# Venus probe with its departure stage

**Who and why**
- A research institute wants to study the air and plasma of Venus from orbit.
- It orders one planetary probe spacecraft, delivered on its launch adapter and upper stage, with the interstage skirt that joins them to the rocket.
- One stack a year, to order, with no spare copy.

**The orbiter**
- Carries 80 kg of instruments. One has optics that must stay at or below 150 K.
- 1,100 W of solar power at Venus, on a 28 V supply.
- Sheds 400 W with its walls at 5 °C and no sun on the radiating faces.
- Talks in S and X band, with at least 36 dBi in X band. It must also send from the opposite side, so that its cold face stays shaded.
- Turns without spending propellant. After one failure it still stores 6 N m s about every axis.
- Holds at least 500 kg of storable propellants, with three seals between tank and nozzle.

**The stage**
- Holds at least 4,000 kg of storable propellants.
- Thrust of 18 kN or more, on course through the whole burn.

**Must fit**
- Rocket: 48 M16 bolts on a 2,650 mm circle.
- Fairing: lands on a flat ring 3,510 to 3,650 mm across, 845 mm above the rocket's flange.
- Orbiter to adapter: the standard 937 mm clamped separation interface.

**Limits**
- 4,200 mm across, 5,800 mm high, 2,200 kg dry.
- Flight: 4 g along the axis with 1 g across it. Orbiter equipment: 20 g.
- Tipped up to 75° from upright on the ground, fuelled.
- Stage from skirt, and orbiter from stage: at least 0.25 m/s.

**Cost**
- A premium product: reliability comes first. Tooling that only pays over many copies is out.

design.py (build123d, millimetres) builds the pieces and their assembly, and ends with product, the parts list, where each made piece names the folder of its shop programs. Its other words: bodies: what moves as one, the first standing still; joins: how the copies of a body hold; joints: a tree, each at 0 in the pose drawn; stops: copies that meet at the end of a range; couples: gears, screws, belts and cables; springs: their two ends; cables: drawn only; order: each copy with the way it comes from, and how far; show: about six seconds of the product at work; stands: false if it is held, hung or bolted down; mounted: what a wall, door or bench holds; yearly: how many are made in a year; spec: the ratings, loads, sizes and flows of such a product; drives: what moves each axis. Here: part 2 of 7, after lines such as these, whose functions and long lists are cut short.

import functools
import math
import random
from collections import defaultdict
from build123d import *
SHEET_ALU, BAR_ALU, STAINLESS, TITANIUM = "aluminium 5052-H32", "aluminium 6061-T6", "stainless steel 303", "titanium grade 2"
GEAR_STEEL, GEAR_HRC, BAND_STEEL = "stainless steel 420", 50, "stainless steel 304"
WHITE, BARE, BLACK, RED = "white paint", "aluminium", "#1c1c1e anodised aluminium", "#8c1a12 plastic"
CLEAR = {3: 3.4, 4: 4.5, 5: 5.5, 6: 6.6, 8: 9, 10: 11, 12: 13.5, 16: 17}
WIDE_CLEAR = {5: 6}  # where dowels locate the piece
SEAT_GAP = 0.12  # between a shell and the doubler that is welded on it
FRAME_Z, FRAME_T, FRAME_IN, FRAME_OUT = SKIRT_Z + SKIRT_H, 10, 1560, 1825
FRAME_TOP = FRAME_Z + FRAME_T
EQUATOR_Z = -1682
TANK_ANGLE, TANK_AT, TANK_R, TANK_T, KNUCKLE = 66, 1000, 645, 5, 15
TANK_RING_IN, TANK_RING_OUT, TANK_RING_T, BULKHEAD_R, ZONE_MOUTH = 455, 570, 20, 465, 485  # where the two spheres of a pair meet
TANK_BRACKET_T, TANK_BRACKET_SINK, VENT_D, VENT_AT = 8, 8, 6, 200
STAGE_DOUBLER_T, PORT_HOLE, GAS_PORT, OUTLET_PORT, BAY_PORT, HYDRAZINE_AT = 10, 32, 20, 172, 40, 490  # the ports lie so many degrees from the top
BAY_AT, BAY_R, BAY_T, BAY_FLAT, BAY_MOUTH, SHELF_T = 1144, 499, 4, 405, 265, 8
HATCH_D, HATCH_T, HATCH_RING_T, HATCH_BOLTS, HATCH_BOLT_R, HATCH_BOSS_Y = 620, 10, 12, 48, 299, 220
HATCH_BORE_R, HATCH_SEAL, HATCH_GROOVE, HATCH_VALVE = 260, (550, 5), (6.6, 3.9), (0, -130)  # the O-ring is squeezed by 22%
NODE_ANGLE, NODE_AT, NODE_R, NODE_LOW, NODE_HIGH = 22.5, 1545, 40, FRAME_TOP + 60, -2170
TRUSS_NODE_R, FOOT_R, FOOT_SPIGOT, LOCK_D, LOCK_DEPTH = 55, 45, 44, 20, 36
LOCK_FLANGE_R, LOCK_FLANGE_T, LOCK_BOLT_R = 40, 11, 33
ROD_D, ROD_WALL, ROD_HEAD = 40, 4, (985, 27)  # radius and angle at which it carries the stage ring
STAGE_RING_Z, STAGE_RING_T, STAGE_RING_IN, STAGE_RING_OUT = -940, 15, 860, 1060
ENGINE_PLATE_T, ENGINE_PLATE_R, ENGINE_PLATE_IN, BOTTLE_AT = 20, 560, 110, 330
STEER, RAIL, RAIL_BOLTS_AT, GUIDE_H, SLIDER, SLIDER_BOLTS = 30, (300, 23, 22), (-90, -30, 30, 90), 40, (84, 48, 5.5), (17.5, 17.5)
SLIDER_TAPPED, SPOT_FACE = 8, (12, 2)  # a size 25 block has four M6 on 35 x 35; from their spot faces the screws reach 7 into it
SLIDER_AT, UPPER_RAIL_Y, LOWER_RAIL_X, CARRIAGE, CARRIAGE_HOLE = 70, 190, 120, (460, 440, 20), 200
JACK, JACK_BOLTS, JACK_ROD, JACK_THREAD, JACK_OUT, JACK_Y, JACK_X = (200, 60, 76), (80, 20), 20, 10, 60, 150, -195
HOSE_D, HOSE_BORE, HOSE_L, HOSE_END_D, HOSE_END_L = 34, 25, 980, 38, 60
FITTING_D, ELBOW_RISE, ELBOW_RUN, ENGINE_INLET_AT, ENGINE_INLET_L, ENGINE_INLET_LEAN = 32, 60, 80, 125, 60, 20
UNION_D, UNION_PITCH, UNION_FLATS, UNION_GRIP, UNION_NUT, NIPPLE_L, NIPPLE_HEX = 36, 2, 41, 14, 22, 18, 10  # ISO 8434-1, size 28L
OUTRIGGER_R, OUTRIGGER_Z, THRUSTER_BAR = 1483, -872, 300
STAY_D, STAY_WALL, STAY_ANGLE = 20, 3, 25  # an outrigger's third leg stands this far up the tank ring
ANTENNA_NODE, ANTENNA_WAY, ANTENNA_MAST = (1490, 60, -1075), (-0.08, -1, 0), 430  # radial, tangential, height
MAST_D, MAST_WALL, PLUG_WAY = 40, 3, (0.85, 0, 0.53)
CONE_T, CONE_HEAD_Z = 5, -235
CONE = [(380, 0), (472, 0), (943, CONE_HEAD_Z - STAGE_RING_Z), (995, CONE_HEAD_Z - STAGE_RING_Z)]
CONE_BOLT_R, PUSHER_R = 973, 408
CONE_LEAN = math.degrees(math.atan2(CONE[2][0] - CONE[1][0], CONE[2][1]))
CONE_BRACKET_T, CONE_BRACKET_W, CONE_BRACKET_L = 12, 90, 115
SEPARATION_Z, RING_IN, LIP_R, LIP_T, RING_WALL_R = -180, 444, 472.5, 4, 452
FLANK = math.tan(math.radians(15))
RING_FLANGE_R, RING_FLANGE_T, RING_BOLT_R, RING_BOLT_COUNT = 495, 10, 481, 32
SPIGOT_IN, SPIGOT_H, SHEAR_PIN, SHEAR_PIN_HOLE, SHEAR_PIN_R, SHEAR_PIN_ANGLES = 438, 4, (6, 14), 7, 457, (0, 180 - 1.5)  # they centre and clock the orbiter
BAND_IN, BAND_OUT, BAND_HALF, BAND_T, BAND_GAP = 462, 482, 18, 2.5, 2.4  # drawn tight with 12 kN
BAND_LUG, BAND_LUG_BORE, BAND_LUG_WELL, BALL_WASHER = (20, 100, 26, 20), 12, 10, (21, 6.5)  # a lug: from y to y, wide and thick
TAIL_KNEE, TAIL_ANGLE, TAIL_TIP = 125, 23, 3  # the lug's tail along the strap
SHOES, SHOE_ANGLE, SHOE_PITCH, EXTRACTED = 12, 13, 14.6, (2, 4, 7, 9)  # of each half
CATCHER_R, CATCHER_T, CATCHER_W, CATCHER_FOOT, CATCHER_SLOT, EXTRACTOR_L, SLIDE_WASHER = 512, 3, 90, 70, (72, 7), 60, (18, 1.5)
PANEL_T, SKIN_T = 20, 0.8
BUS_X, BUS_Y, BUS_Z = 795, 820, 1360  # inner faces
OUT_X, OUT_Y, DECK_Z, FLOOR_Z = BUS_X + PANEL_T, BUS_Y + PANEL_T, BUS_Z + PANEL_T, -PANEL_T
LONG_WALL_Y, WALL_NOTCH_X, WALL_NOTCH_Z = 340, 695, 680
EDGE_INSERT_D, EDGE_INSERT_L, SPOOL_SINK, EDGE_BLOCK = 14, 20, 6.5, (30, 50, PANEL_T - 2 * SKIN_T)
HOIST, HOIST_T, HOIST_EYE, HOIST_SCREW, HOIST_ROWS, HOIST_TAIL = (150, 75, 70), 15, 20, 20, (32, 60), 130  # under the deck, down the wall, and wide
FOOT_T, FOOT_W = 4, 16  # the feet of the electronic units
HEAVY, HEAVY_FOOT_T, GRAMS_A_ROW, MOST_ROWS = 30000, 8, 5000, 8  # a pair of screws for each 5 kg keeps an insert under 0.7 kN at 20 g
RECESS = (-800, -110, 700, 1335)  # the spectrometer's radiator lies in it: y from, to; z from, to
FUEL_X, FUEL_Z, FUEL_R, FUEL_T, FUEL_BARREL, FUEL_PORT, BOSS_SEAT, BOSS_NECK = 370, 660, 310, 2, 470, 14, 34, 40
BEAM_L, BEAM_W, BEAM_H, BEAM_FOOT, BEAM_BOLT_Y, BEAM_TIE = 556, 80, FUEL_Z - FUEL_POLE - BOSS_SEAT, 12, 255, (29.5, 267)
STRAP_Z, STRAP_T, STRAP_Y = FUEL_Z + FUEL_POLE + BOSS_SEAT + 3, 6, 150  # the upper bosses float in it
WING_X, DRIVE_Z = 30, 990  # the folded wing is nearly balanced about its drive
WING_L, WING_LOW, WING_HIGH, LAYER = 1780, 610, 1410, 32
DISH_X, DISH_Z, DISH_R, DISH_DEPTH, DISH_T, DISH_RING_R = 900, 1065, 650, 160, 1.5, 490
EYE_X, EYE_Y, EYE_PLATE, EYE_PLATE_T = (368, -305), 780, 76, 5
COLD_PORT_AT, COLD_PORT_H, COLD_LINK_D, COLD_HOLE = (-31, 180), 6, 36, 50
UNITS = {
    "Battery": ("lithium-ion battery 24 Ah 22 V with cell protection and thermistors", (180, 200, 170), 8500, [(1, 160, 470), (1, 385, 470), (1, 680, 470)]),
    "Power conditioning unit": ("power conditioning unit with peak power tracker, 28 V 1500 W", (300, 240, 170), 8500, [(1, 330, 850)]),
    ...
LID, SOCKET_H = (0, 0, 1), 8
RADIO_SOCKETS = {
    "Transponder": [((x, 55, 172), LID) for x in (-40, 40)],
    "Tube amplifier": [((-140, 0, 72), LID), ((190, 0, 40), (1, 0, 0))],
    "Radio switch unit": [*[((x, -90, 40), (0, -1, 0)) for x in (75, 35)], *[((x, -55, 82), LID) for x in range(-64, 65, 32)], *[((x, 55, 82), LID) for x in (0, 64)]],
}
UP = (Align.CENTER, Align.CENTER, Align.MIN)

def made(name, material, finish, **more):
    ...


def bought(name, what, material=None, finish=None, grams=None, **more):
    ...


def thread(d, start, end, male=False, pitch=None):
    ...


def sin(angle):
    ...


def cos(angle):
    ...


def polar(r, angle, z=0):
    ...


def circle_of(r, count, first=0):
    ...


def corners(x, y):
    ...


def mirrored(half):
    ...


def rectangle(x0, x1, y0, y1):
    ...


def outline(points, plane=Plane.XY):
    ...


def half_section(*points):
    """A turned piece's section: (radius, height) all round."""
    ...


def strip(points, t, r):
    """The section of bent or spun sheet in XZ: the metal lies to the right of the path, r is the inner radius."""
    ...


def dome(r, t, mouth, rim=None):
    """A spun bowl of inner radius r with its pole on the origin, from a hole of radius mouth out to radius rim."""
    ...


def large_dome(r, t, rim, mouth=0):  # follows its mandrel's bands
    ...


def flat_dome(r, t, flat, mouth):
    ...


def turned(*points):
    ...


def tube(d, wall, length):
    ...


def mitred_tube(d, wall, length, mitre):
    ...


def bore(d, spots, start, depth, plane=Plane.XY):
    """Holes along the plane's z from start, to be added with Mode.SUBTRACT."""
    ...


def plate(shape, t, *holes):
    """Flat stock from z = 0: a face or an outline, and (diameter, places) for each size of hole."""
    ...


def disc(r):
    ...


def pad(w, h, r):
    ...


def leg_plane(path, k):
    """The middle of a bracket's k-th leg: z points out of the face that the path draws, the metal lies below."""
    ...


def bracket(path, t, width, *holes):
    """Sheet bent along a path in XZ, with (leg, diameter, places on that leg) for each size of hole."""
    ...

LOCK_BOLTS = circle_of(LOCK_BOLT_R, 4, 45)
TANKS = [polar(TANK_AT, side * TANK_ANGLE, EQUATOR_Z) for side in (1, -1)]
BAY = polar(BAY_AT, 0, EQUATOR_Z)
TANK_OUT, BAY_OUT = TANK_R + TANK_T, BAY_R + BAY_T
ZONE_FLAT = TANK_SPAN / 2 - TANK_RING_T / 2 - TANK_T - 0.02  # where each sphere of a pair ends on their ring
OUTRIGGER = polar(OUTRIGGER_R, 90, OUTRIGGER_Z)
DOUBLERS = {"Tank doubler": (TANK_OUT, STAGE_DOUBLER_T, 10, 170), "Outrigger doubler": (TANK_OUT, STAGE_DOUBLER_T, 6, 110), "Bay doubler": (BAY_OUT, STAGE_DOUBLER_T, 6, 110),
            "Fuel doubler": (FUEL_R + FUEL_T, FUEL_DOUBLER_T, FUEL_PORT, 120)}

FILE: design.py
# Tubes between two balls or spheres: outside, wall, then centre and radius of each
TUBES = {
    "Truss post": (60, 10, polar(NODE_AT, 0, NODE_LOW), TRUSS_NODE_R, polar(NODE_AT, 0, NODE_HIGH), TRUSS_NODE_R),
    "Truss diagonal": (40, 8, polar(NODE_AT, 0, NODE_LOW), TRUSS_NODE_R, polar(NODE_AT, 45, NODE_HIGH), TRUSS_NODE_R),
    "Bay stub": (32, 5, polar(NODE_AT, NODE_ANGLE, NODE_HIGH), TRUSS_NODE_R, BAY + Vector(SHELF_T / 2, 0, 0), BAY_OUT + SEAT_GAP + STAGE_DOUBLER_T),
    "Sphere collar": (200, 4, TANKS[0], TANK_OUT, BAY - Vector(SHELF_T / 2, 0, 0), BAY_OUT),
    "Outrigger strut": (30, 3, TANKS[0], TANK_OUT + SEAT_GAP + STAGE_DOUBLER_T, OUTRIGGER, NODE_R),
    "Antenna strut": (40, 3, BAY + Vector(SHELF_T / 2, 0, 0), BAY_OUT + SEAT_GAP + STAGE_DOUBLER_T, Vector(ANTENNA_NODE), NODE_R),
}


def tube_ends(name):
    """How far from the first centre the tube starts, and its length."""
    d, wall, a, ra, b, rb = TUBES[name]
    start, end = [math.sqrt(r**2 - (d / 2 - wall) ** 2) for r in (ra, rb)]
    return start + 0.01, round((b - a).length - start - end - 0.02, 2)


def make_strut(name):
    return tube(*TUBES[name][:2], tube_ends(name)[1])


def make_doubler(name):
    r, t, mouth, rim = DOUBLERS[name]
    return dome(r + SEAT_GAP, t, mouth, rim)


for name in TUBES:
    made(name, BAR_ALU, BARE)
made("Tank doubler", SHEET_ALU, BARE)
made("Outrigger doubler", SHEET_ALU, BARE)
made("Bay doubler", SHEET_ALU, BARE)
made("Fuel doubler", TITANIUM, "titanium")


@made("Foot node", BAR_ALU, BARE)
def make_foot_node():
    """A ball on a neck, its centre on the origin. Its spigot takes the shear, and slips out of the frame when the lock lets go."""
    seat, spigot = FRAME_TOP - NODE_LOW, FOOT_SPIGOT / 2
    end, waist = seat + 1 - FRAME_T, math.degrees(math.acos(FOOT_R / TRUSS_NODE_R))
    with BuildPart() as node:
        with BuildSketch(Plane.XZ):
            with BuildLine():
                CenterArc((0, 0), TRUSS_NODE_R, -waist, 90 + waist)
                Polyline((0, TRUSS_NODE_R), (0, end), (spigot - 1, end), (spigot, end + 1), (spigot, seat), (FOOT_R, seat), (FOOT_R, -TRUSS_NODE_R * sin(waist)))
            make_face()
        revolve(axis=Axis.Z)
        add(bore(LOCK_D, [(0, 0)], end, LOCK_DEPTH + 6), mode=Mode.SUBTRACT)
    return node.part


@bought("Stage lock", "flanged pyrotechnic separation lock M20, 150 kN, with spring pusher 2 kN over 40 mm, 28 V 5 A", "stainless steel", "steel", 2050, threads=[thread(LOCK_D, 1, LOCK_DEPTH, True)])
def make_stage_lock():
    """Its flange is screwed under the frame, and stays there. The stud is drawn tight from the lower end, stays in the foot, and is pushed away with it."""
    stud = [(0, LOCK_DEPTH), (LOCK_D / 2 - 1.5, LOCK_DEPTH), (LOCK_D / 2, LOCK_DEPTH - 1.5), (LOCK_D / 2, 0)]
    with BuildPart() as lock:
        revolve(half_section(*stud, (LOCK_FLANGE_R, 0), (LOCK_FLANGE_R, -LOCK_FLANGE_T), (24, -LOCK_FLANGE_T), (24, -130), (8, -130), (8, -145), (0, -145)), Axis.Z)
        add(bore(CLEAR[6], LOCK_BOLTS, -LOCK_FLANGE_T, LOCK_FLANGE_T), mode=Mode.SUBTRACT)
    return lock.part


TANK_NODE = polar(NODE_AT, 3 * NODE_ANGLE, NODE_HIGH)
BRACKET_APEX = (TANK_NODE - TANKS[0]).length - TANK_BRACKET_SINK  # from the tank's centre to the apex of the cone's outside
BRACKET_HALF = math.degrees(math.asin((TANK_OUT + 0.05 + TANK_BRACKET_T) / BRACKET_APEX))
BRACKET_INNER = TANK_BRACKET_SINK + TANK_BRACKET_T / sin(BRACKET_HALF)  # from the node's centre to the apex of its inside
BRACKET_MOUTH = sin(BRACKET_HALF) * (math.sqrt((TRUSS_NODE_R + 0.03) ** 2 - (TANK_BRACKET_SINK * sin(BRACKET_HALF)) ** 2) - TANK_BRACKET_SINK * cos(BRACKET_HALF))
BRACKET_RIM = (TANK_OUT + 0.05) / math.tan(math.radians(BRACKET_HALF))
BRACKET_VENT = Plane((VENT_AT * sin(BRACKET_HALF), 0, VENT_AT * cos(BRACKET_HALF)), z_dir=(cos(BRACKET_HALF), 0, -sin(BRACKET_HALF)))


@made("Tank bracket", SHEET_ALU, BARE)
def make_tank_bracket():
    """A cone from a truss node, tangent to the tank: the load enters the shell along its wall. The origin is the apex of its inside."""
    along, out = Vector(sin(BRACKET_HALF), cos(BRACKET_HALF)), Vector(cos(BRACKET_HALF), -sin(BRACKET_HALF))
    with BuildPart() as cone:
        revolve(half_section(*[tuple(along * s + out * t)[:2] for s, t in rectangle(BRACKET_MOUTH / 2, BRACKET_RIM, 0, TANK_BRACKET_T)]), Axis.Z)
        add(bore(2 * BRACKET_MOUTH, [(0, 0)], -TANK_BRACKET_T, BRACKET_MOUTH), mode=Mode.SUBTRACT)  # it leaves a groove for the weld to the node
        add(bore(VENT_D, [(0, 0)], -1, TANK_BRACKET_T + 2, BRACKET_VENT), mode=Mode.SUBTRACT)
    return cone.part


ROD_FOOT = polar(NODE_AT, NODE_ANGLE, NODE_HIGH)
ROD_WAY = polar(*ROD_HEAD, STAGE_RING_Z - STAGE_RING_T - 0.03) - ROD_FOOT
ROD_START = math.sqrt(TRUSS_NODE_R**2 - (ROD_D / 2 - ROD_WALL) ** 2) + 0.01
ROD_L, ROD_MITRE = ROD_WAY.length - ROD_START, ROD_WAY.get_angle(Vector(0, 0, 1))


@made("Ring rod", BAR_ALU, BARE)
def make_ring_rod():
    """It carries the stage ring past an equipment sphere, straight to a truss node."""
    return mitred_tube(ROD_D, ROD_WALL, ROD_L, ROD_MITRE)


STAY_SEAT = Vector(0, cos(STAY_ANGLE), sin(STAY_ANGLE))
STAY_WAY = Vector(0, TANKS[0].Y, EQUATOR_Z) + STAY_SEAT * (TANK_RING_OUT + 0.03) - OUTRIGGER
STAY_START = math.sqrt(NODE_R**2 - (STAY_D / 2 - STAY_WALL) ** 2) + 0.01
STAY_L, STAY_MITRE = STAY_WAY.length - STAY_START, STAY_WAY.get_angle(-STAY_SEAT)


@made("Outrigger stay", BAR_ALU, BARE)
def make_outrigger_stay():
    """With the two struts it makes a tripod, so that none of them bends the tanks' walls."""
    return mitred_tube(STAY_D, STAY_WALL, STAY_L, STAY_MITRE)


bought("Ball node", "aluminium 6061 ball 80 mm, for space frames", BAR_ALU, BARE, 720)
bought("Truss node", "aluminium 6061 ball 110 mm, for space frames", BAR_ALU, BARE, 1880)


def make_ball_node(r):
    with BuildPart() as node:
        Sphere(r)
    return node.part


@made("Tank dome", SHEET_ALU, BARE)
def make_tank_dome():
    """The bulkhead between the two tanks of a pair."""
    return large_dome(TANK_R, TANK_T, BULKHEAD_R)


@made("Tank ring", SHEET_ALU, BARE)
def make_tank_ring():
    """Both spheres end on it, face to face, and it takes their outward pull."""
    return plate(disc(TANK_RING_OUT), TANK_RING_T, (2 * TANK_RING_IN, [(0, 0)]))


PORT_WAYS = [Vector(cos(a), 0, -sin(a)) for a in (GAS_PORT, OUTLET_PORT)]
PORT_SEATS = [Plane(Vector(0, 0, TANK_R) + way * (math.sqrt(TANK_OUT**2 - (PORT_HOLE / 2) ** 2) + 0.03), z_dir=way) for way in PORT_WAYS]
PORT_L = 30


@made("Ported dome", SHEET_ALU, BARE)
def make_ported_dome():
    """Its x points up: helium comes in near the top, and propellant leaves at the bottom."""
    with BuildPart() as shell:
        add(large_dome(TANK_R, TANK_T, TANK_R))
        add([bore(PORT_HOLE, [(0, 0)], -2 * TANK_T, 3 * TANK_T, seat)[0] for seat in PORT_SEATS], mode=Mode.SUBTRACT)
    return shell.part


@made("Tank port", BAR_ALU, BARE)
def make_tank_port():
    spigot = PORT_HOLE / 2 - 0.2
    return turned((12.5, -TANK_T), (spigot - 0.5, -TANK_T), (spigot, 0.5 - TANK_T), (spigot, 0), (25, 0), (25, 5), (16, 5), (16, PORT_L), (12.5, PORT_L))


FILL_VALVE_L = 50


@bought("Fill valve", "weld-in tee 25 with a capped fill and drain valve", BAR_ALU, BARE, 220)
def make_fill_valve():
    with BuildPart() as valve:
        Cylinder(19, FILL_VALVE_L, align=UP)
        add(bore(26, [(0, FILL_VALVE_L / 2)], 0, 55, Plane.YZ))
        add(bore(25, [(0, 0)], 0, FILL_VALVE_L), mode=Mode.SUBTRACT)
    return valve.part


def union_hexagon(start, length):
    with BuildPart() as hexagon:
        with BuildSketch(Plane.XY.offset(start)):
            RegularPolygon(UNION_FLATS / 2, 6, major_radius=False)
        extrude(amount=length)
    return hexagon.part


def nipple():  # its sealing cone of 24 degrees is drawn flat
    """The male half of a hose union, its mouth on the origin."""
    with BuildPart() as half:
        add(union_hexagon(-NIPPLE_L - NIPPLE_HEX, NIPPLE_HEX))
        add(bore(UNION_D, [(0, 0)], -NIPPLE_L, NIPPLE_L))
        add(bore(HOSE_BORE, [(0, 0)], -NIPPLE_L - NIPPLE_HEX, NIPPLE_L + NIPPLE_HEX), mode=Mode.SUBTRACT)
    return half.part


def nipple_thread(mouth):
    return thread(UNION_D, mouth.origin, mouth.offset(-NIPPLE_L).origin, True, UNION_PITCH)


ELBOW_MOUTH = Plane((-ELBOW_RUN, 0, ELBOW_RISE), z_dir=(-1, 0, 0))


@bought("Feed elbow", "weld-on elbow union 90 degrees, DN25, size 28L", BAR_ALU, BARE, 135, threads=[nipple_thread(ELBOW_MOUTH)])
def make_feed_elbow():
    with BuildPart() as elbow:
        add(pipe(FITTING_D, (FITTING_D - HOSE_BORE) / 2, ELBOW_RISE, ELBOW_RUN - NIPPLE_L - NIPPLE_HEX))
        add(ELBOW_MOUTH * nipple())
    return elbow.part


@bought("Feed hose end", f"swivel union 28L on a flexible braided corrugated stainless hose DN25, live length {HOSE_L}, 40 bar, least flexing radius 200",
        "stainless steel", "steel", 370, threads=[thread(UNION_D, -UNION_GRIP, 0, pitch=UNION_PITCH)])
def make_feed_hose_end():
    """It seats on the nipple's mouth at z = 0. Its nut turns on the ferrule, so the hose isn't twisted, and is locked with wire."""
    with BuildPart() as end:
        add(union_hexagon(-UNION_GRIP, UNION_NUT))
        Cylinder(HOSE_END_D / 2, HOSE_END_L, align=UP)
        add(bore(UNION_D, [(0, 0)], -UNION_GRIP, UNION_GRIP) + bore(HOSE_BORE, [(0, 0)], 0, HOSE_END_L), mode=Mode.SUBTRACT)
    return end.part


@bought("Bay connector", "hermetic feed-through connector, 61 ways, weld-in", BAR_ALU, BARE, 90)
def make_bay_connector():
    seat = math.sqrt(BAY_OUT**2 - (BAY_PORT / 2) ** 2) - BAY_OUT + 0.03
    return turned((0, -12), (BAY_PORT / 2 - 0.3, -12), (BAY_PORT / 2 - 0.3, seat), (26, seat), (26, 4), (18, 4), (18, 24), (0, 24))


@made("Tank zone", SHEET_ALU, BARE)
def make_tank_zone():
    """Its flange lies on the ring. The weld fills the groove under the knuckle, so that the shell pulls straight on the ring."""
    return flat_dome(TANK_R, TANK_T, ZONE_FLAT, ZONE_MOUTH)


@made("Bay dome", SHEET_ALU, BARE)
def make_bay_dome():
    return large_dome(BAY_R, BAY_T, BAY_R, BAY_PORT / 2)


@made("Bay front", SHEET_ALU, BARE)
def make_bay_front():
    return flat_dome(BAY_R, BAY_T, BAY_FLAT, BAY_MOUTH)


STAGE_UNITS = {
    "Stage computer": ("stage flight computer and inertial platform 28 V 150 W", (300, 300, 300), 62000),
    "Stage battery": ("stage battery 28 V 200 Ah with cell protection", (300, 300, 300), 54000),
}

def feet(size, grams=0):
    rows = min(max(math.ceil(grams / GRAMS_A_ROW), 2), MOST_ROWS)
    return [(side * (size[0] + FOOT_W) / 2, (size[1] - 30) * (k / (rows - 1) - 0.5)) for k in range(rows) for side in (-1, 1)]


def foot_t(grams):
    return HEAVY_FOOT_T if grams > HEAVY else FOOT_T


SHELF_BOLTS = feet(*STAGE_UNITS["Stage computer"][1:])
SHELF_PINS = circle_of(SHELF_BOLTS[1][0], 2)


@made("Bay shelf", SHEET_ALU, BARE)
def make_bay_shelf():
    return plate(disc(BAY_OUT), SHELF_T, (5, SHELF_BOLTS), (SHEAR_PIN[0], SHELF_PINS), (160, circle_of(350, 6, 30)))


HATCH_HOLES, HATCH_SEAL_R = circle_of(HATCH_BOLT_R, HATCH_BOLTS), sum(HATCH_SEAL) / 2
HATCH_PORTS = [(-HATCH_BOSS_Y, 0), (HATCH_BOSS_Y, 0)]


@made("Hatch ring", SHEET_ALU, BARE)
def make_hatch_ring():
    with BuildPart() as ring:
        add(plate(disc(HATCH_D / 2), HATCH_RING_T, (2 * HATCH_BORE_R, [(0, 0)]), (6, HATCH_HOLES)))
        with BuildSketch(Plane.XY.offset(HATCH_RING_T)):
            Circle(HATCH_SEAL_R + HATCH_GROOVE[0] / 2)
            Circle(HATCH_SEAL_R - HATCH_GROOVE[0] / 2, mode=Mode.SUBTRACT)
        extrude(amount=-HATCH_GROOVE[1], mode=Mode.SUBTRACT)
    return ring.part


bought("Hatch seal", f"ORING {HATCH_SEAL[0]}x{HATCH_SEAL[1]}")


def make_o_ring(bore_d, cord):
    with BuildPart() as ring:
        Torus((bore_d + cord) / 2, cord / 2)
    return ring.part


@made("Hatch cover", SHEET_ALU, WHITE)
def make_hatch_cover():
    """It holds the bay's 1 bar of nitrogen with 60 MPa."""
    return plate(disc(HATCH_D / 2), HATCH_T, (CLEAR[6], HATCH_HOLES), (20.2, HATCH_PORTS), (12, [HATCH_VALVE]))


BOSS_TOP = 12


@made("Purge boss", BAR_ALU, BARE)
def make_purge_boss():
    return turned((6, -HATCH_T), (9.5, -HATCH_T), (10, 0.5 - HATCH_T), (10, 0), (38, 0), (38, 5), (14, 8), (14, BOSS_TOP), (6, BOSS_TOP))


@bought("Purge valve", "self-closing gas valve M12 with sealing washer and cap", "stainless steel", "steel", 22, threads=[thread(12, 0, -HATCH_T, True)])
def make_purge_valve():
    return turned((0, -HATCH_T), (6, -HATCH_T), (6, 0), (10, 0), (10, 5), (6, 5), (6, 12), (0, 12))


def cone_bolts():
    return circle_of(CONE_BOLT_R, 8, NODE_ANGLE)


@made("Stage ring", SHEET_ALU, BLACK)
def make_stage_ring():
    return plate(disc(STAGE_RING_OUT), STAGE_RING_T, (2 * STAGE_RING_IN, [(0, 0)]), (12, cone_bolts()))


PEDESTAL_D, PEDESTAL_WALL = 200, 4
PEDESTAL_Z = EQUATOR_Z + math.sqrt((TANK_OUT + SEAT_GAP + STAGE_DOUBLER_T) ** 2 - (PEDESTAL_D / 2 - PEDESTAL_WALL) ** 2) + 0.02


@made("Pedestal", BAR_ALU, BARE)
def make_pedestal():
    return tube(PEDESTAL_D, PEDESTAL_WALL, round(STAGE_RING_Z - STAGE_RING_T - PEDESTAL_Z, 2))


UPPER_RAILS = [Pos(0, side * UPPER_RAIL_Y) for side in (-1, 1)]
LOWER_RAILS = [Pos(side * LOWER_RAIL_X, 0) * Rot(Z=90) for side in (-1, 1)]
UPPER_JACK = Pos(CARRIAGE[0] / 2 + JACK_OUT + JACK[0] / 2, JACK_Y)
ENGINE_FLANGE, ENGINE_ARM = (300, 300, 20), (-JACK_X + 20, -150, -110)  # the arm's reach, and from y to y
LOWER_JACK = Pos(JACK_X, ENGINE_ARM[2] + JACK_OUT + JACK[0] / 2) * Rot(Z=90)
JACK_AXIS = GUIDE_H + CARRIAGE[2] / 2
DECK_UNDER = EQUATOR_Z - ENGINE_PLATE_T / 2
ENGINE_Z = DECK_UNDER - 2 * GUIDE_H - CARRIAGE[2]
ON_RAIL = [(x, 0) for x in RAIL_BOLTS_AT]
ON_SLIDERS = [(side * SLIDER_AT + x, y) for side in (-1, 1) for x, y in corners(*SLIDER_BOLTS)]


def spots_on(places, spots):
    return [tuple((place * Pos(*spot)).position)[:2] for place in places for spot in spots]


UPPER_BOLTS = spots_on(UPPER_RAILS, ON_RAIL) + spots_on([UPPER_JACK], corners(*JACK_BOLTS))
LOWER_BOLTS = spots_on(LOWER_RAILS, ON_RAIL) + spots_on([LOWER_JACK], corners(*JACK_BOLTS))


@made("Engine plate", SHEET_ALU, BARE)
def make_engine_plate():
    with BuildPart() as deck:
        with BuildSketch():
            Circle(ENGINE_PLATE_R)
            with Locations(*[(side * p.X, side * p.Y) for p in TANKS for side in (1, -1)]):
                Circle(TANK_OUT + 0.03, mode=Mode.SUBTRACT)
            Rectangle(3 * TANK_RING_T, 2 * ENGINE_PLATE_R, mode=Mode.SUBTRACT)
            Rectangle(3 * TANK_RING_T, 2 * (TANKS[0].Y - TANK_RING_OUT - 10))
            Circle(ENGINE_PLATE_IN, mode=Mode.SUBTRACT)
            with Locations(*UPPER_BOLTS):
                Circle(CLEAR[6] / 2, mode=Mode.SUBTRACT)
            with Locations(*circle_of(BOTTLE_AT, 2), *circle_of(HYDRAZINE_AT, 2)):
                Circle(8, mode=Mode.SUBTRACT)
        extrude(amount=ENGINE_PLATE_T)
    return deck.part


@made("Engine carriage", SHEET_ALU, BARE)
def make_engine_carriage():
    with BuildPart() as carriage:
        add(plate(pad(*CARRIAGE[:2], 15), CARRIAGE[2], (CARRIAGE_HOLE, [(0, 0)]), (CLEAR[6], spots_on(UPPER_RAILS, ON_SLIDERS) + LOWER_BOLTS)))
        add(bore(SPOT_FACE[0], spots_on(UPPER_RAILS, ON_SLIDERS), 0, SPOT_FACE[1]), mode=Mode.SUBTRACT)
        add(bore(JACK_THREAD, [(JACK_Y, CARRIAGE[2] / 2)], CARRIAGE[0] / 2 - 30, 30, Plane.YZ), mode=Mode.SUBTRACT)
    return carriage.part


GUIDE = "profile rail guide size 25, 26.5 kN dynamic and 36.5 kN static a block, rail 300 long and tapped from below, vacuum grease"


@bought("Engine rail", GUIDE, "steel", "steel", 950, threads=[thread(6, (*p, 0), (*p, -12)) for p in ON_RAIL])
def make_engine_rail():  # its raceways are drawn as a V groove in each side
    """It hangs from z = 0."""
    with BuildPart() as rail:
        with BuildSketch(Plane.YZ):
            Polygon(*mirrored([(RAIL[1] / 2, 0), (RAIL[1] / 2, -6), (RAIL[1] / 2 - 3, -9), (RAIL[1] / 2, -12), (RAIL[1] / 2, -RAIL[2])]), align=None)
        extrude(amount=RAIL[0] / 2, both=True)
        add(bore(6, ON_RAIL, -12, 12), mode=Mode.SUBTRACT)
    return rail.part


@bought("Engine block", GUIDE, "steel", "steel", 500, threads=[thread(6, (*p, -GUIDE_H), (*p, SLIDER_TAPPED - GUIDE_H)) for p in corners(*SLIDER_BOLTS)])
def make_engine_block():
    side, roof = RAIL[1] / 2 + 0.04, -RAIL[2] - 0.04
    with BuildPart() as block:
        with BuildSketch(Plane.YZ):
            Polygon(*mirrored([(SLIDER[1] / 2, -GUIDE_H), (SLIDER[1] / 2, -SLIDER[2]), (side, -SLIDER[2]), (side, -6), (side - 3, -9), (side, -12), (side, roof)]), align=None)
        extrude(amount=SLIDER[0] / 2, both=True)
        add(bore(6, corners(*SLIDER_BOLTS), -GUIDE_H, SLIDER_TAPPED), mode=Mode.SUBTRACT)
    return block.part


ACTUATOR = "linear actuator for vacuum, ball screw with brushless motor, brake and encoder, stroke 60, 3 kN, 5 kN peak, 40 mm/s, 28 V 10 A"
JACK_PLANE, PISTON_D, PISTON_L, PISTON_AT = Plane((-JACK[0] / 2, 0, -JACK_AXIS), (0, 1, 0), (1, 0, 0)), 30, 20, 50


@bought("Engine actuator", ACTUATOR, "aluminium", BLACK, 3000, threads=[thread(6, (*p, 0), (*p, -12)) for p in corners(*JACK_BOLTS)])
def make_engine_actuator():
    """It hangs from z = 0, and its rod points to -x."""
    with BuildPart() as case:
        Box(*JACK, align=(Align.CENTER, Align.CENTER, Align.MAX))
        add(bore(JACK_ROD + 0.08, [(0, 0)], 0, PISTON_AT, JACK_PLANE) + bore(PISTON_D + 0.08, [(0, 0)], PISTON_AT - STEER, 2 * STEER + PISTON_L, JACK_PLANE), mode=Mode.SUBTRACT)
        add(bore(6, corners(*JACK_BOLTS), -12, 12), mode=Mode.SUBTRACT)
    return case.part


@bought("Actuator rod", ACTUATOR, "steel", "steel", 380, threads=[thread(JACK_THREAD, -JACK_OUT, -JACK_OUT - 20, True)])
def make_actuator_rod():
    r, nut = JACK_ROD / 2, PISTON_D / 2
    return turned((0, -JACK_OUT - 20), (JACK_THREAD / 2, -JACK_OUT - 20), (JACK_THREAD / 2, -JACK_OUT), (r, -JACK_OUT), (r, PISTON_AT), (nut, PISTON_AT), (nut, PISTON_AT + PISTON_L), (0, PISTON_AT + PISTON_L))


def bell(throat, mouth, top, length, wall):
    """The outside and inside of a nozzle, as points of a half section."""
    outside = [(throat + wall + (mouth - throat) * (k / 8) ** 0.7, top - length * k / 8) for k in range(9)]
    return outside + [(r - wall, z) for r, z in outside[::-1]]


ENGINE_ROD_SEAT, CHAMBER_R = [(JACK_X, ENGINE_ARM[2] - depth, -ENGINE_FLANGE[2] / 2) for depth in (0, 24)], 66


def engine_inlet(x, y=1):
    """The mouth of the inlet in this corner of the thrust frame; it leans toward its tank."""
    way = Vector(x * sin(ENGINE_INLET_LEAN) * cos(TANK_ANGLE), y * sin(ENGINE_INLET_LEAN) * sin(TANK_ANGLE), -cos(ENGINE_INLET_LEAN))
    return Plane((x * ENGINE_INLET_AT, y * ENGINE_INLET_AT, -ENGINE_FLANGE[2] / 2), z_dir=way).offset(ENGINE_INLET_L)


ENGINE_INLETS = [engine_inlet(*corner) for corner in corners(1, 1)]


@bought("Stage engine", "pump-fed bipropellant rocket engine 20 kN", "stainless steel", "dark grey steel", 75000,
        threads=[thread(JACK_THREAD, *ENGINE_ROD_SEAT), *[nipple_thread(mouth) for mouth in ENGINE_INLETS]])
def make_stage_engine():
    """The top of its thrust frame is z = 0."""
    with BuildPart() as engine:
        revolve(half_section((0, 140), (45, 140), (CHAMBER_R, 110), (CHAMBER_R, -60), *bell(45, 415, -130, 750, 4), (CHAMBER_R - 6, -55), (0, -55)), Axis.Z)
        Box(*ENGINE_FLANGE, align=(Align.CENTER, Align.CENTER, Align.MAX))
        extrude(outline(rectangle(-ENGINE_ARM[0], 0, *ENGINE_ARM[1:])), ENGINE_FLANGE[2], dir=(0, 0, -1))
        add(bore(120, [(0, 150)], -170, 150))
        for mouth in ENGINE_INLETS:
            add(mouth.offset(-ENGINE_INLET_L) * tube(FITTING_D, (FITTING_D - HOSE_BORE) / 2, ENGINE_INLET_L - NIPPLE_L - NIPPLE_HEX))
            add(mouth * nipple())
        add(bore(CLEAR[6], spots_on(LOWER_RAILS, ON_SLIDERS), -ENGINE_FLANGE[2], ENGINE_FLANGE[2]), mode=Mode.SUBTRACT)
        add(bore(SPOT_FACE[0], spots_on(LOWER_RAILS, ON_SLIDERS), -ENGINE_FLANGE[2], SPOT_FACE[1]), mode=Mode.SUBTRACT)
        add(bore(JACK_THREAD, [(0, 0)], 0, 24, Plane(ENGINE_ROD_SEAT[0], z_dir=(0, -1, 0))), mode=Mode.SUBTRACT)
    return engine.part


def flask(r):
    """A sphere on an M16 stud."""
    with BuildPart() as bottle:
        revolve(half_section((0, -ENGINE_PLATE_T), (8, -ENGINE_PLATE_T), (8, 0), (30, 0), (30, 45), (0, 45)), Axis.Z)
        with Locations((0, 0, r + FLASK_NECK)):
            Sphere(r)
    return bottle.part


BOTTLE_R, BOTTLE_HEAD, HYDRAZINE_R, FLASK_NECK = 240, (70, 50), 145, 30


@bought("Stage bottle", "helium bottle 50 L 340 bar, carbon on titanium, with fill valve, 28 V valve, regulator 5 bar, vent, and a check valve and burst disc in each of two outlets",
        "titanium", "dark grey steel", 22000, threads=[thread(16, 0, -ENGINE_PLATE_T, True)])
def make_stage_bottle():
    """One presses the two oxidiser tanks, the other the two fuel tanks. It holds 14,600 bar L, and the oxidiser's 2172 L take 10,900."""
    with BuildPart() as bottle:
        add(flask(BOTTLE_R))
        add(bore(BOTTLE_HEAD[0], [(0, 0)], FLASK_NECK + BOTTLE_R, BOTTLE_R + BOTTLE_HEAD[1]))
    return bottle.part


@bought("Hydrazine tank", "diaphragm tank 12 L 22 bar for hydrazine, titanium", "titanium", "titanium", 2700, threads=[thread(16, 0, -ENGINE_PLATE_T, True)])
def make_hydrazine_tank():
    return flask(HYDRAZINE_R)


NOZZLE_AT, NOZZLE_LEANS, NOZZLE_L = THRUSTER_BAR - 24, (-45, 45), 52  # at each end, one leans aft and one forward


@bought("Stage thruster block", "hydrazine thruster block 6 x 50 N, 28 V valves, weld-on", BAR_ALU, "grey steel", 7500)
def make_stage_thruster_block():
    """Its x points outward. The end nozzles yaw and roll the stage, the leaning ones pitch it, and the four that point aft settle the propellant."""
    with BuildPart() as block:
        revolve(half_section((0, -THRUSTER_BAR + 40), (26, -THRUSTER_BAR), (32, -THRUSTER_BAR), (32, -150), (25, -140), (25, 140), (32, 150), (32, THRUSTER_BAR), (26, THRUSTER_BAR), (0, THRUSTER_BAR - 40)), Axis.Z)
        add([Pos(0, 0, end * NOZZLE_AT) * Rot(Z=lean) * Rot(Y=90) * turned((0, 24), (7, 24), (13, NOZZLE_L), (12, NOZZLE_L), (0, 34)) for end in (-1, 1) for lean in NOZZLE_LEANS])
        with Locations((-NODE_R - 22, 0, 0)):
            Sphere(NODE_R + 0.03, mode=Mode.SUBTRACT)
    return block.part


@made("Antenna mast", BAR_ALU, WHITE)
def make_antenna_mast():
    return tube(MAST_D, MAST_WALL, ANTENNA_MAST)


@bought("Stage antenna", "conical spiral telemetry antenna, spigot 34", "glass fibre", "#b9b7ac paint", 1800)
def make_stage_antenna():
    return turned((0, -40), (16, -40), (16.95, -39), (16.95, 0), (26, 0), (40, 60), (80, 64), (80, 76), (72, 78), (24, 450), (14, 460), (0, 460))


@bought("Stage plug", "umbilical socket 50 ways, weld-on", BAR_ALU, WHITE, 400)
def make_stage_plug():
    return turned((0, 0.2), (8, 0), (14, 0), (14, 35), (45, 41), (45, 51), (16, 55), (16, 69), (0, 69))


# ---------------------------------------------------------------- Adapter, band and launch ring


CLIP_H, CLIP_PEG, CONE_CABLE_D = 7, 5, 9
CABLE_RINGS, CABLE_DROPS, DROP_CLIPS = (-484, -531), (-157.5, -112.5, -22.5, 22.5, 67.5, 157.5), (-610, -720, -790)
CONE_PLACE = Pos(0, 0, CONE_HEAD_Z) * Rot(X=180)


def cone_radius(z):
    return CONE[1][0] + ((CONE_HEAD_Z - z) * sin(CONE_LEAN) + CONE_T) / cos(CONE_LEAN)


def on_cone(angle, z, off=0):
    """A frame on the cone: z points out of it, and x round it."""
    normal = polar(cos(CONE_LEAN), angle, sin(CONE_LEAN))
    return Plane(polar(cone_radius(z), angle, z) + normal * off, polar(1, angle + 90), normal).location


CLIPS = [on_cone(a, z) for z in CABLE_RINGS for a in range(0, 360, 20)] + [on_cone(a, z) * Rot(Z=90) for a in CABLE_DROPS for z in DROP_CLIPS]
CONE_HOLE, CONE_GROMMET = on_cone(10, sum(CABLE_RINGS) / 2), 14  # for the umbilical


CONE_BRACKET_Z = STAGE_RING_Z + CONE_T + CONE_BRACKET_T
CONE_BRACKET_R = cone_radius(CONE_BRACKET_Z) + (CONE_BRACKET_T + 0.08) / cos(CONE_LEAN)
CONE_BRACKET = [(-CONE_BRACKET_L * sin(CONE_LEAN), CONE_BRACKET_L * cos(CONE_LEAN)), (0, 0), (52, 0)]
CONE_BRACKETS = [Rot(Z=NODE_ANGLE + 45 * k) * Pos(CONE_BRACKET_R, 0, CONE_BRACKET_Z) for k in range(8)]
BRACKET_SCREWS = [(x, y) for x in (-42, -20, 2) for y in (-28, 0, 28)]
SHOE_ANGLES = [90 + SHOE_PITCH * (k - (SHOES - 1) / 2) for k in range(SHOES)]
CATCHER_Z = CONE_HEAD_Z - ((CATCHER_R + CATCHER_T - CONE[1][0]) * cos(CONE_LEAN) - CONE_T - CATCHER_T - 0.08) / sin(CONE_LEAN)
CATCHER = [(0, SEPARATION_Z + BAND_HALF - CATCHER_Z), (0, 0), (CATCHER_FOOT * sin(CONE_LEAN), -CATCHER_FOOT * cos(CONE_LEAN))]
CATCHERS = [Rot(Z=half + SHOE_ANGLES[k]) * Pos(CATCHER_R + CATCHER_T, 0, CATCHER_Z) for half in (0, 180) for k in EXTRACTED]
CATCHER_SCREWS = [(-12, 0), (22, 0)]
CATCHER_SLOT_AT = BAND_HALF - CATCHER[0][1] / 2
# The tapped holes in the cone: size, and a frame on its outside
CONE_TAPS = [(d, CONE_PLACE.inverse() * place * leg_plane(path, leg).location * Pos(*spot, -t))
             for d, places, path, leg, t, spots in ((6, CONE_BRACKETS, CONE_BRACKET, 0, CONE_BRACKET_T, BRACKET_SCREWS), (5, CATCHERS, CATCHER, 1, CATCHER_T, CATCHER_SCREWS)) for place in places for spot in spots]


@made("Adapter cone", SHEET_ALU, "#1a1b19 paint")
def make_adapter_cone():
    """Head down, as it is spun."""
    with BuildPart() as cone:
        revolve(strip(CONE, CONE_T, 2 * CONE_T), Axis.Z)
        add(bore(CLEAR[12], cone_bolts(), CONE[-1][1] - CONE_T, CONE_T), mode=Mode.SUBTRACT)
        add(bore(CLEAR[8], circle_of(PUSHER_R, 4, 45), -CONE_T, CONE_T), mode=Mode.SUBTRACT)
        add(bore(CONE_GROMMET - 0.2, [(0, 0)], -CONE_T - 1, CONE_T + 2, Plane(CONE_PLACE.inverse() * CONE_HOLE)), mode=Mode.SUBTRACT)
        add([bore(CLIP_PEG, [(0, 0)], -CONE_T - 1, CONE_T + 2, Plane(CONE_PLACE.inverse() * clip))[0] for clip in CLIPS], mode=Mode.SUBTRACT)
        add([bore(d, [(0, 0)], -CONE_T - 2, CONE_T + 2, Plane(seat))[0] for d, seat in CONE_TAPS], mode=Mode.SUBTRACT)
    return cone.part


@made("Cone bracket", SHEET_ALU, "#a79c74 paint")
def make_cone_bracket():
    return bracket(CONE_BRACKET, CONE_BRACKET_T, CONE_BRACKET_W, (0, CLEAR[6], BRACKET_SCREWS), (1, CLEAR[12], [(CONE_BOLT_R - CONE_BRACKET_R - 26, 0)]))


@made("Band catcher", SHEET_ALU, BARE)
def make_band_catcher():
    """The released band is drawn against it. The strap keeps its length, so each rod runs up to 25 mm along the slot."""
    with BuildPart() as catcher:
        add(bracket(CATCHER, CATCHER_T, CATCHER_W, (1, CLEAR[5], CATCHER_SCREWS)))
        with BuildSketch(leg_plane(CATCHER, 0)), Locations((CATCHER_SLOT_AT, 0)):
            SlotOverall(*CATCHER_SLOT, rotation=90)
        extrude(amount=-CATCHER_T, mode=Mode.SUBTRACT)
    return catcher.part


LIP_ROOT = LIP_T + (LIP_R - RING_WALL_R) * FLANK
HEAD_RING_H, LAUNCH_RING_H = SEPARATION_Z - CONE_HEAD_Z - CONE_T, FLOOR_Z - SEPARATION_Z
LIP = [(LIP_R, 0), (LIP_R, LIP_T), (RING_WALL_R, LIP_ROOT)]
SPIGOT = [(SPIGOT_IN, -SPIGOT_H), (RING_IN - 1.3, -SPIGOT_H), (RING_IN - 0.3, 1 - SPIGOT_H), (RING_IN - 0.3, 0)]
HEAD_RING = [*SPIGOT, *LIP, (RING_WALL_R, HEAD_RING_H - 6), (464, HEAD_RING_H - 6), (464, HEAD_RING_H), (RING_IN, HEAD_RING_H), (RING_IN, LIP_ROOT), (SPIGOT_IN, LIP_T)]
LAUNCH_RING = [(RING_IN, 0), *LIP, (RING_WALL_R, LAUNCH_RING_H - RING_FLANGE_T), (RING_FLANGE_R, LAUNCH_RING_H - RING_FLANGE_T), (RING_FLANGE_R, LAUNCH_RING_H), (RING_IN, LAUNCH_RING_H)]
SHEAR_PINS = [tuple(polar(SHEAR_PIN_R, a))[:2] for a in SHEAR_PIN_ANGLES]
BAND_GRIP = LIP_T + (LIP_R - BAND_IN) * FLANK
BAND = [(BAND_IN, -BAND_HALF), (BAND_OUT, -BAND_HALF), (BAND_OUT, BAND_HALF), (BAND_IN, BAND_HALF), (BAND_IN, BAND_GRIP), (LIP_R + 2, LIP_T - 2 * FLANK), (LIP_R + 2, 2 * FLANK - LIP_T), (BAND_IN, -BAND_GRIP)]
# Cleats tie the ring to the three inner walls, a pair back to back at each crossing: along the wall, and up it from the floor
CLEAT, CLEAT_T, CLEAT_BOLT, CLEAT_SCREWS = (130, 50, 100), 10, (33.5, 22), [(x, z) for x in (-45, 0, 45) for z in (38, 82)]
CLEAT_X, CLEAT_Y = 338.5, 445
CROSSINGS = [Pos(*spot) for spot in corners(CLEAT_X, LONG_WALL_Y)] + [Pos(0, y) * Rot(Z=90) for y in (-CLEAT_Y, CLEAT_Y)]
CLEAT_BOLTS = spots_on(CROSSINGS, corners(CLEAT_BOLT[0], PANEL_T / 2 + CLEAT_BOLT[1]))
RING_TIES = [spot for spot in CLEAT_BOLTS if abs(math.hypot(*spot) - RING_BOLT_R) < 3] + corners(FUEL_X + BEAM_TIE[0], BEAM_TIE[1])
RING_BOLTS = [spot for spot in circle_of(RING_BOLT_R, RING_BOLT_COUNT, 180 / RING_BOLT_COUNT) if min(math.dist(spot, bolt) for bolt in RING_TIES) > 30]


@made("Ring cleat", BAR_ALU, BARE)
def make_ring_cleat():
    """An angle along z: x runs off the wall, y up from the floor."""
    long, wide, high = CLEAT
    with BuildPart() as cleat:
        with BuildSketch():
            Polygon((0, 0), (wide, 0), (wide, CLEAT_T), (CLEAT_T, CLEAT_T), (CLEAT_T, high), (0, high), align=None)
        extrude(amount=long)
        add(bore(CLEAR[6], [(up, long / 2 + along) for along, up in CLEAT_SCREWS], 0, CLEAT_T, Plane.YZ), mode=Mode.SUBTRACT)
        add(bore(8, [(long / 2 + side * CLEAT_BOLT[0], CLEAT_BOLT[1]) for side in (-1, 1)], 0, CLEAT_T, Plane.ZX), mode=Mode.SUBTRACT)
    return cleat.part


@made("Head ring", BAR_ALU, BARE)
def make_head_ring():
    with BuildPart() as ring:
        revolve(half_section(*HEAD_RING), Axis.Z)
        add(bore(SHEAR_PIN[0], [(x, -y) for x, y in SHEAR_PINS], 0, LIP_ROOT), mode=Mode.SUBTRACT)
    return ring.part


@made("Launch ring", BAR_ALU, BARE)
def make_launch_ring():
    with BuildPart() as ring:
        revolve(half_section(*LAUNCH_RING), Axis.Z)
        add(bore(CLEAR[8], RING_BOLTS + RING_TIES, LAUNCH_RING_H - RING_FLANGE_T, RING_FLANGE_T) + bore(SHEAR_PIN_HOLE, SHEAR_PINS, 0, LIP_ROOT), mode=Mode.SUBTRACT)
    return ring.part


STRAP_R = BAND_OUT + BAND_T


@made("Band half", BAND_STEEL, "steel")
def make_band_half():
    """A strap round its shoes, from +x over +y."""
    with BuildPart() as band:
        revolve(half_section(*rectangle(BAND_OUT, STRAP_R, -BAND_HALF, BAND_HALF)), Axis.Z, 180 - 2 * BAND_GAP)
        add([bore(CLEAR[5], [(0, 0)], BAND_OUT - 1, BAND_T + 2, Plane.YZ.rotated((0, 0, a - BAND_GAP)))[0] for a in SHOE_ANGLES], mode=Mode.SUBTRACT)
    return band.part


@made("Band shoe", BAR_ALU, "grey PTFE coat")
def make_band_shoe():
    """Its dry film (friction 0.1, against tan 15 = 0.27) lets it slip off the flanks."""
    with BuildPart() as shoe:
        revolve(half_section(*BAND), Axis.Z, SHOE_ANGLE)
        add(bore(5, [(0, 0)], LIP_R, BAND_OUT - LIP_R + 1, Plane.YZ.rotated((0, 0, SHOE_ANGLE / 2))), mode=Mode.SUBTRACT)
    return shoe.part


BAND_BOLT_X, BAND_BOLT_L = STRAP_R + BAND_LUG[2] / 2 - 1.5, 230
TAIL_X = BAND_BOLT_X - BALL_WASHER[0] / 2 - 0.5


@made("Band lug", BAND_STEEL, "steel")
def make_band_lug():
    """It is welded along the strap's end; the origin is the band's centre. Bolt and strap pull on lines that meet over the first shoe, so it doesn't tip."""
    start, seat, wide, thick = BAND_LUG
    tip = [tuple(polar(r, TAIL_ANGLE))[:2] for r in (STRAP_R + TAIL_TIP, BAND_IN)]
    with BuildPart() as lug:
        with BuildSketch():
            Polygon((BAND_IN, start), (BAND_BOLT_X + wide / 2, start), (BAND_BOLT_X + wide / 2, seat), (TAIL_X, seat), (TAIL_X, TAIL_KNEE), *tip, align=None)
            Circle(STRAP_R + 0.02, mode=Mode.SUBTRACT)
        extrude(amount=thick)
        add(bore(BAND_LUG_BORE, [(thick / 2, BAND_BOLT_X)], 0, seat, Plane.ZX), mode=Mode.SUBTRACT)
        add(bore(BAND_LUG_WELL, [(0, thick / 2)], BAND_OUT, 2 * wide, Plane.YZ.rotated((0, 0, SHOE_ANGLES[0]))), mode=Mode.SUBTRACT)  # for the first shoe's screw
    return lug.part


@bought("Spherical washer", "spherical washer with its seat, DIN 6319 C and D for M10, dry film", "stainless steel", "steel", 13)
def make_spherical_washer():  # the pair is drawn as one ring
    return tube(BALL_WASHER[0], (BALL_WASHER[0] - 10.5) / 2, BALL_WASHER[1])


@bought("Slide washer", "PTFE-faced thrust washer 6.4 x 18 x 1.5", "steel", "bronze", 2.5)
def make_slide_washer():
    """It carries an extractor spring along the catcher's slot."""
    return tube(SLIDE_WASHER[0], (SLIDE_WASHER[0] - 6.4) / 2, SLIDE_WASHER[1])


EXTRACTOR_SPRING = (1.2, 12, 16, 68, STRAP_R + EXTRACTOR_L - CATCHER_R - CATCHER_T - SLIDE_WASHER[1])  # wire, outside, turns, free and fitted length: 36 N, and 11 N at the catcher


@made("Extractor spring", "stainless steel 304", "steel")
def make_extractor_spring():
    return tube(EXTRACTOR_SPRING[1], EXTRACTOR_SPRING[0], EXTRACTOR_SPRING[4])


@bought("Extractor rod", f"shoulder screw 6 x {EXTRACTOR_L}, M5, head 13, thread lock", "stainless steel", "steel", 19, threads=[thread(5, 0, -8, True)])
def make_extractor_rod():
    return turned((0, -8), (2.5, -8), (2.5, 0), (3, 0), (3, EXTRACTOR_L), (6.5, EXTRACTOR_L), (6.5, EXTRACTOR_L + 4.5), (1.6, EXTRACTOR_L + 4.5), (1.6, EXTRACTOR_L + 2), (0, EXTRACTOR_L + 2))


@bought("Separation bolt", f"pyrotechnic separation bolt M10 x {BAND_BOLT_L}, 28 V 5 A", "steel", "steel", 180, threads=[thread(10, 40 - BAND_BOLT_L, -BAND_BOLT_L, True)])
def make_separation_bolt():
    return turned((0, -BAND_BOLT_L), (5, -BAND_BOLT_L), (5, 0), (10, 0), (10, 30), (6, 30), (6, 42), (0, 42))


@bought("Separation pusher", "separation spring pusher 600 N, stroke 60", "stainless steel", "steel", 650, threads=[thread(8, 0, -14, True)])
def make_separation_pusher():
    top = FLOOR_Z - CONE_HEAD_Z - CONE_T
    return turned((0, -14), (4, -14), (4, 0), (20, 0), (20, 150), (7, 150), (7, top - 6), (15, top - 6), (15, top), (0, top))


@bought("Umbilical socket", "lanyard-release umbilical connector, 61 ways, panel mount", "aluminium", BARE, 160)
def make_umbilical_socket():
    return turned((0, -PANEL_T), (15, -PANEL_T), (15, 0), (19, 0), (19, 4), (14, 4), (14, 34), (0, 34))


@bought("Cable tag", "push-mount cable tie for a 5 mm hole and a 9 mm cable, polyamide", "PA6", "white plastic", 2)
def make_cable_tag():  # the barbs of its peg are drawn as a tight fit
    with BuildPart() as clip:
        with BuildSketch(Plane.YZ):
            Rectangle(2 * CLIP_H, CLIP_H, align=(Align.CENTER, Align.MIN))
            with Locations((0, CLIP_H)):
                Circle(CLIP_H)
                Circle(CONE_CABLE_D / 2 + 0.5, mode=Mode.SUBTRACT)
        extrude(amount=11, both=True)
        add(bore(CLIP_PEG + 0.05, [(0, 0)], -CONE_T, CONE_T))
    return clip.part


# ---------------------------------------------------------------- Honeycomb panels

HOLES, POCKETS = defaultdict(list), defaultdict(list)  # of each kind of panel, filled as things are fitted to it
SLOT, SLOT_Z = PANEL_T / 2 + 0.3, 400
PANEL_PLANES = {
    "Floor": Plane.XY.offset(FLOOR_Z),
    "Deck": Plane.XY.offset(BUS_Z),
    "Power wall": Plane.XZ.offset(-OUT_Y),
    "Radio wall": Plane.XZ.offset(BUS_Y),
    "Dish wall": Plane.YZ.offset(BUS_X),
    "Cold wall": Plane.YZ.offset(-OUT_X),
    "Long wall": Plane.XZ.offset(LONG_WALL_Y - PANEL_T / 2),
    "Cross wall": Plane.YZ.offset(-PANEL_T / 2),
}

def panel_face(kind):
    if kind == "Floor":
        return outline(corners(BUS_X, BUS_Y))
    if kind == "Deck":
        return outline(corners(BUS_X, BUS_Y)) - outline(rectangle(BUS_X - 35, OUT_X, -285, 285))
    if kind in ("Power wall", "Radio wall"):
        return outline(rectangle(-OUT_X, OUT_X, FLOOR_Z, DECK_Z))
    if kind == "Dish wall":
        return outline(rectangle(-BUS_Y, BUS_Y, FLOOR_Z, DECK_Z)) - Pos(0, DISH_Z) * disc(DISH_RING_R - 25)
    if kind == "Cold wall":
        return outline(rectangle(-BUS_Y, BUS_Y, FLOOR_Z, DECK_Z)) - outline(rectangle(*RECESS))
    if kind == "Long wall":
        return outline(mirrored([(SLOT, SLOT_Z), (SLOT, 0), (BUS_X, 0), (BUS_X, WALL_NOTCH_Z), (WALL_NOTCH_X, WALL_NOTCH_Z), (WALL_NOTCH_X, BUS_Z)]))
    if kind == "Cross wall":
        bay = [(BUS_Y, DRIVE_Z - 110), (BUS_Y - 190, DRIVE_Z - 110), (BUS_Y - 190, DRIVE_Z + 110), (BUS_Y, DRIVE_Z + 110)]
        slot = [(LONG_WALL_Y + SLOT, BUS_Z), (LONG_WALL_Y + SLOT, SLOT_Z), (LONG_WALL_Y - SLOT, SLOT_Z), (LONG_WALL_Y - SLOT, BUS_Z)]
        return outline(mirrored([(BUS_Y, 0), *bay, (BUS_Y, BUS_Z), *slot, (STRAP_Y + 10, BUS_Z), (STRAP_Y + 10, STRAP_Z)]))
    return outline(rectangle(-WING_L / 2, WING_L / 2, WING_LOW, WING_HIGH))


def make_skin(kind):
    with BuildPart() as skin:
        with BuildSketch():
            add(panel_face(kind))
            if HOLES[kind]:
                add(HOLES[kind], mode=Mode.SUBTRACT)
        extrude(amount=SKIN_T)
    return skin.part


def make_core(kind):  # its cells are not drawn
    with BuildPart() as core:
        with BuildSketch(Plane.XY.offset(SKIN_T)):
            add(panel_face(kind))
            if HOLES[kind]:
                add(HOLES[kind], mode=Mode.SUBTRACT)
        extrude(amount=PANEL_T - 2 * SKIN_T)
        if POCKETS[kind]:
            add([place * pocket() for place, pocket in POCKETS[kind]], mode=Mode.SUBTRACT)
    return core.part


CORE_GRAMS = 0.072e-3 * (PANEL_T - 2 * SKIN_T) + 0.6e-3  # a mm2: core of 72 kg/m3 and two films of adhesive
for name in (*PANEL_PLANES, "Inner panel", "Outer panel"):
    bought(f"{name} core", f"aluminium honeycomb 5056, 3.2 mm cells, 18.4 thick, vented, cut for the {name.lower()}", "aluminium", BARE, round(CORE_GRAMS * panel_face(name).area, -1))
for name in PANEL_PLANES:
    made(f"{name} skin", SHEET_ALU, "#b8983a anodised aluminium")
made("Solar panel skin", SHEET_ALU, BLACK)


EDGE_HOLE = (EDGE_BLOCK[0] / 2 - PANEL_T / 2, 0)


@made("Edge block", BAR_ALU, BARE)
def make_edge_block():
    """Bonded between the skins at a wall's edge, which lies at its +x; it takes a sunk screw."""
    sink = SPOOL_SINK - SKIN_T
    with BuildPart() as block:
        Box(*EDGE_BLOCK, align=UP)
        add(bore(CLEAR[6], [EDGE_HOLE], 0, EDGE_BLOCK[2]) + bore(11, [EDGE_HOLE], EDGE_BLOCK[2] - sink, sink), mode=Mode.SUBTRACT)
    return block.part


HOIST_COLUMNS = [HOIST[2] / 2 + side * HOIST_SCREW for side in (-1, 1)]


@made("Hoist fitting", BAR_ALU, BARE)
def make_hoist_fitting():
    """An angle along z: x runs under the deck, y down a side wall, into whose skins it leads the eye's pull."""
    long, deep, wide = HOIST
    with BuildPart() as fitting:
        with BuildSketch():
            Polygon((0, 0), (long, 0), (long, HOIST_T), (HOIST_T, HOIST_T), (HOIST_T, deep), (0, deep), align=None)
        extrude(amount=wide)
        add(bore(6, [(y, z) for y in HOIST_ROWS for z in HOIST_COLUMNS], 0, HOIST_T, Plane.YZ), mode=Mode.SUBTRACT)
        add(bore(6, [(z, HOIST_TAIL) for z in HOIST_COLUMNS], 0, HOIST_T, Plane.ZX) + bore(16, [(HOIST_EYE, BUS_Y - EYE_Y)], 0, HOIST_T, Plane.ZX), mode=Mode.SUBTRACT)
    return fitting.part


def make_unit(name):
    """An electronic unit on two feet, with its sockets on top."""
    size, grams = (UNITS | STAGE_UNITS)[name][1:3]
    long, wide, high = size
    with BuildPart() as unit:
        Box(long + 2 * FOOT_W, wide, foot_t(grams), align=UP)
        Box(long, wide, high - SOCKET_H, align=UP)
        with Locations((0, 0, high - SOCKET_H)), GridLocations(60, 0, max(long // 100, 1), 1):
            Box(48, 14, SOCKET_H, align=UP)
        for spot, way in RADIO_SOCKETS.get(name, ()):
            add(bore(20, [(0, 0)], 0, SOCKET_H, Plane(spot, z_dir=way)))
        add(bore(CLEAR[5], feet(size, grams), 0, foot_t(grams)), mode=Mode.SUBTRACT)
    return unit.part


def make_stage_unit(name):
    """A hole and a slot take the shelf's two dowels; the screws only clamp."""
    fit = SHEAR_PIN[0] + 0.05
    with BuildPart() as unit:
        add(make_unit(name))
        with BuildSketch():
            with Locations(SHELF_PINS[0]):
                Circle(fit / 2)
            with Locations(SHELF_PINS[1]):
                SlotOverall(fit + 2, fit)
            with Locations(*SHELF_BOLTS):
                Circle(WIDE_CLEAR[5] / 2)
        extrude(amount=HEAVY_FOOT_T, mode=Mode.SUBTRACT)
    return unit.part


COLD_PORT = Plane((-UNITS["Imaging spectrometer"][1][0] / 2 - COLD_PORT_H, *COLD_PORT_AT), z_dir=(-1, 0, 0))


def make_imaging_spectrometer():
    """Its optics are insulated from the warm case, and give their heat to a port on the side toward the cold face."""
    with BuildPart() as unit:
        add(make_unit("Imaging spectrometer"))
        add(bore(COLD_LINK_D, [(0, 0)], -COLD_PORT_H, COLD_PORT_H, COLD_PORT))
        add(bore(8, [(0, 0)], -14, 14, COLD_PORT), mode=Mode.SUBTRACT)
    return unit.part


def make_fourier_spectrometer():
    """Its inlet stands out beside the sockets, under the fold mirror."""
    long, wide, high = UNITS["Fourier spectrometer"][1]
    with BuildPart() as unit:
        add(make_unit("Fourier spectrometer"))
        with Locations((-long / 2, -wide / 2, high - SOCKET_H)):
            Box(78, 120, 48, align=Align.MIN)
    return unit.part


for name, (what, size, grams, *_) in {**UNITS, **STAGE_UNITS}.items():
    bought(name, what, "aluminium", BLACK, grams)
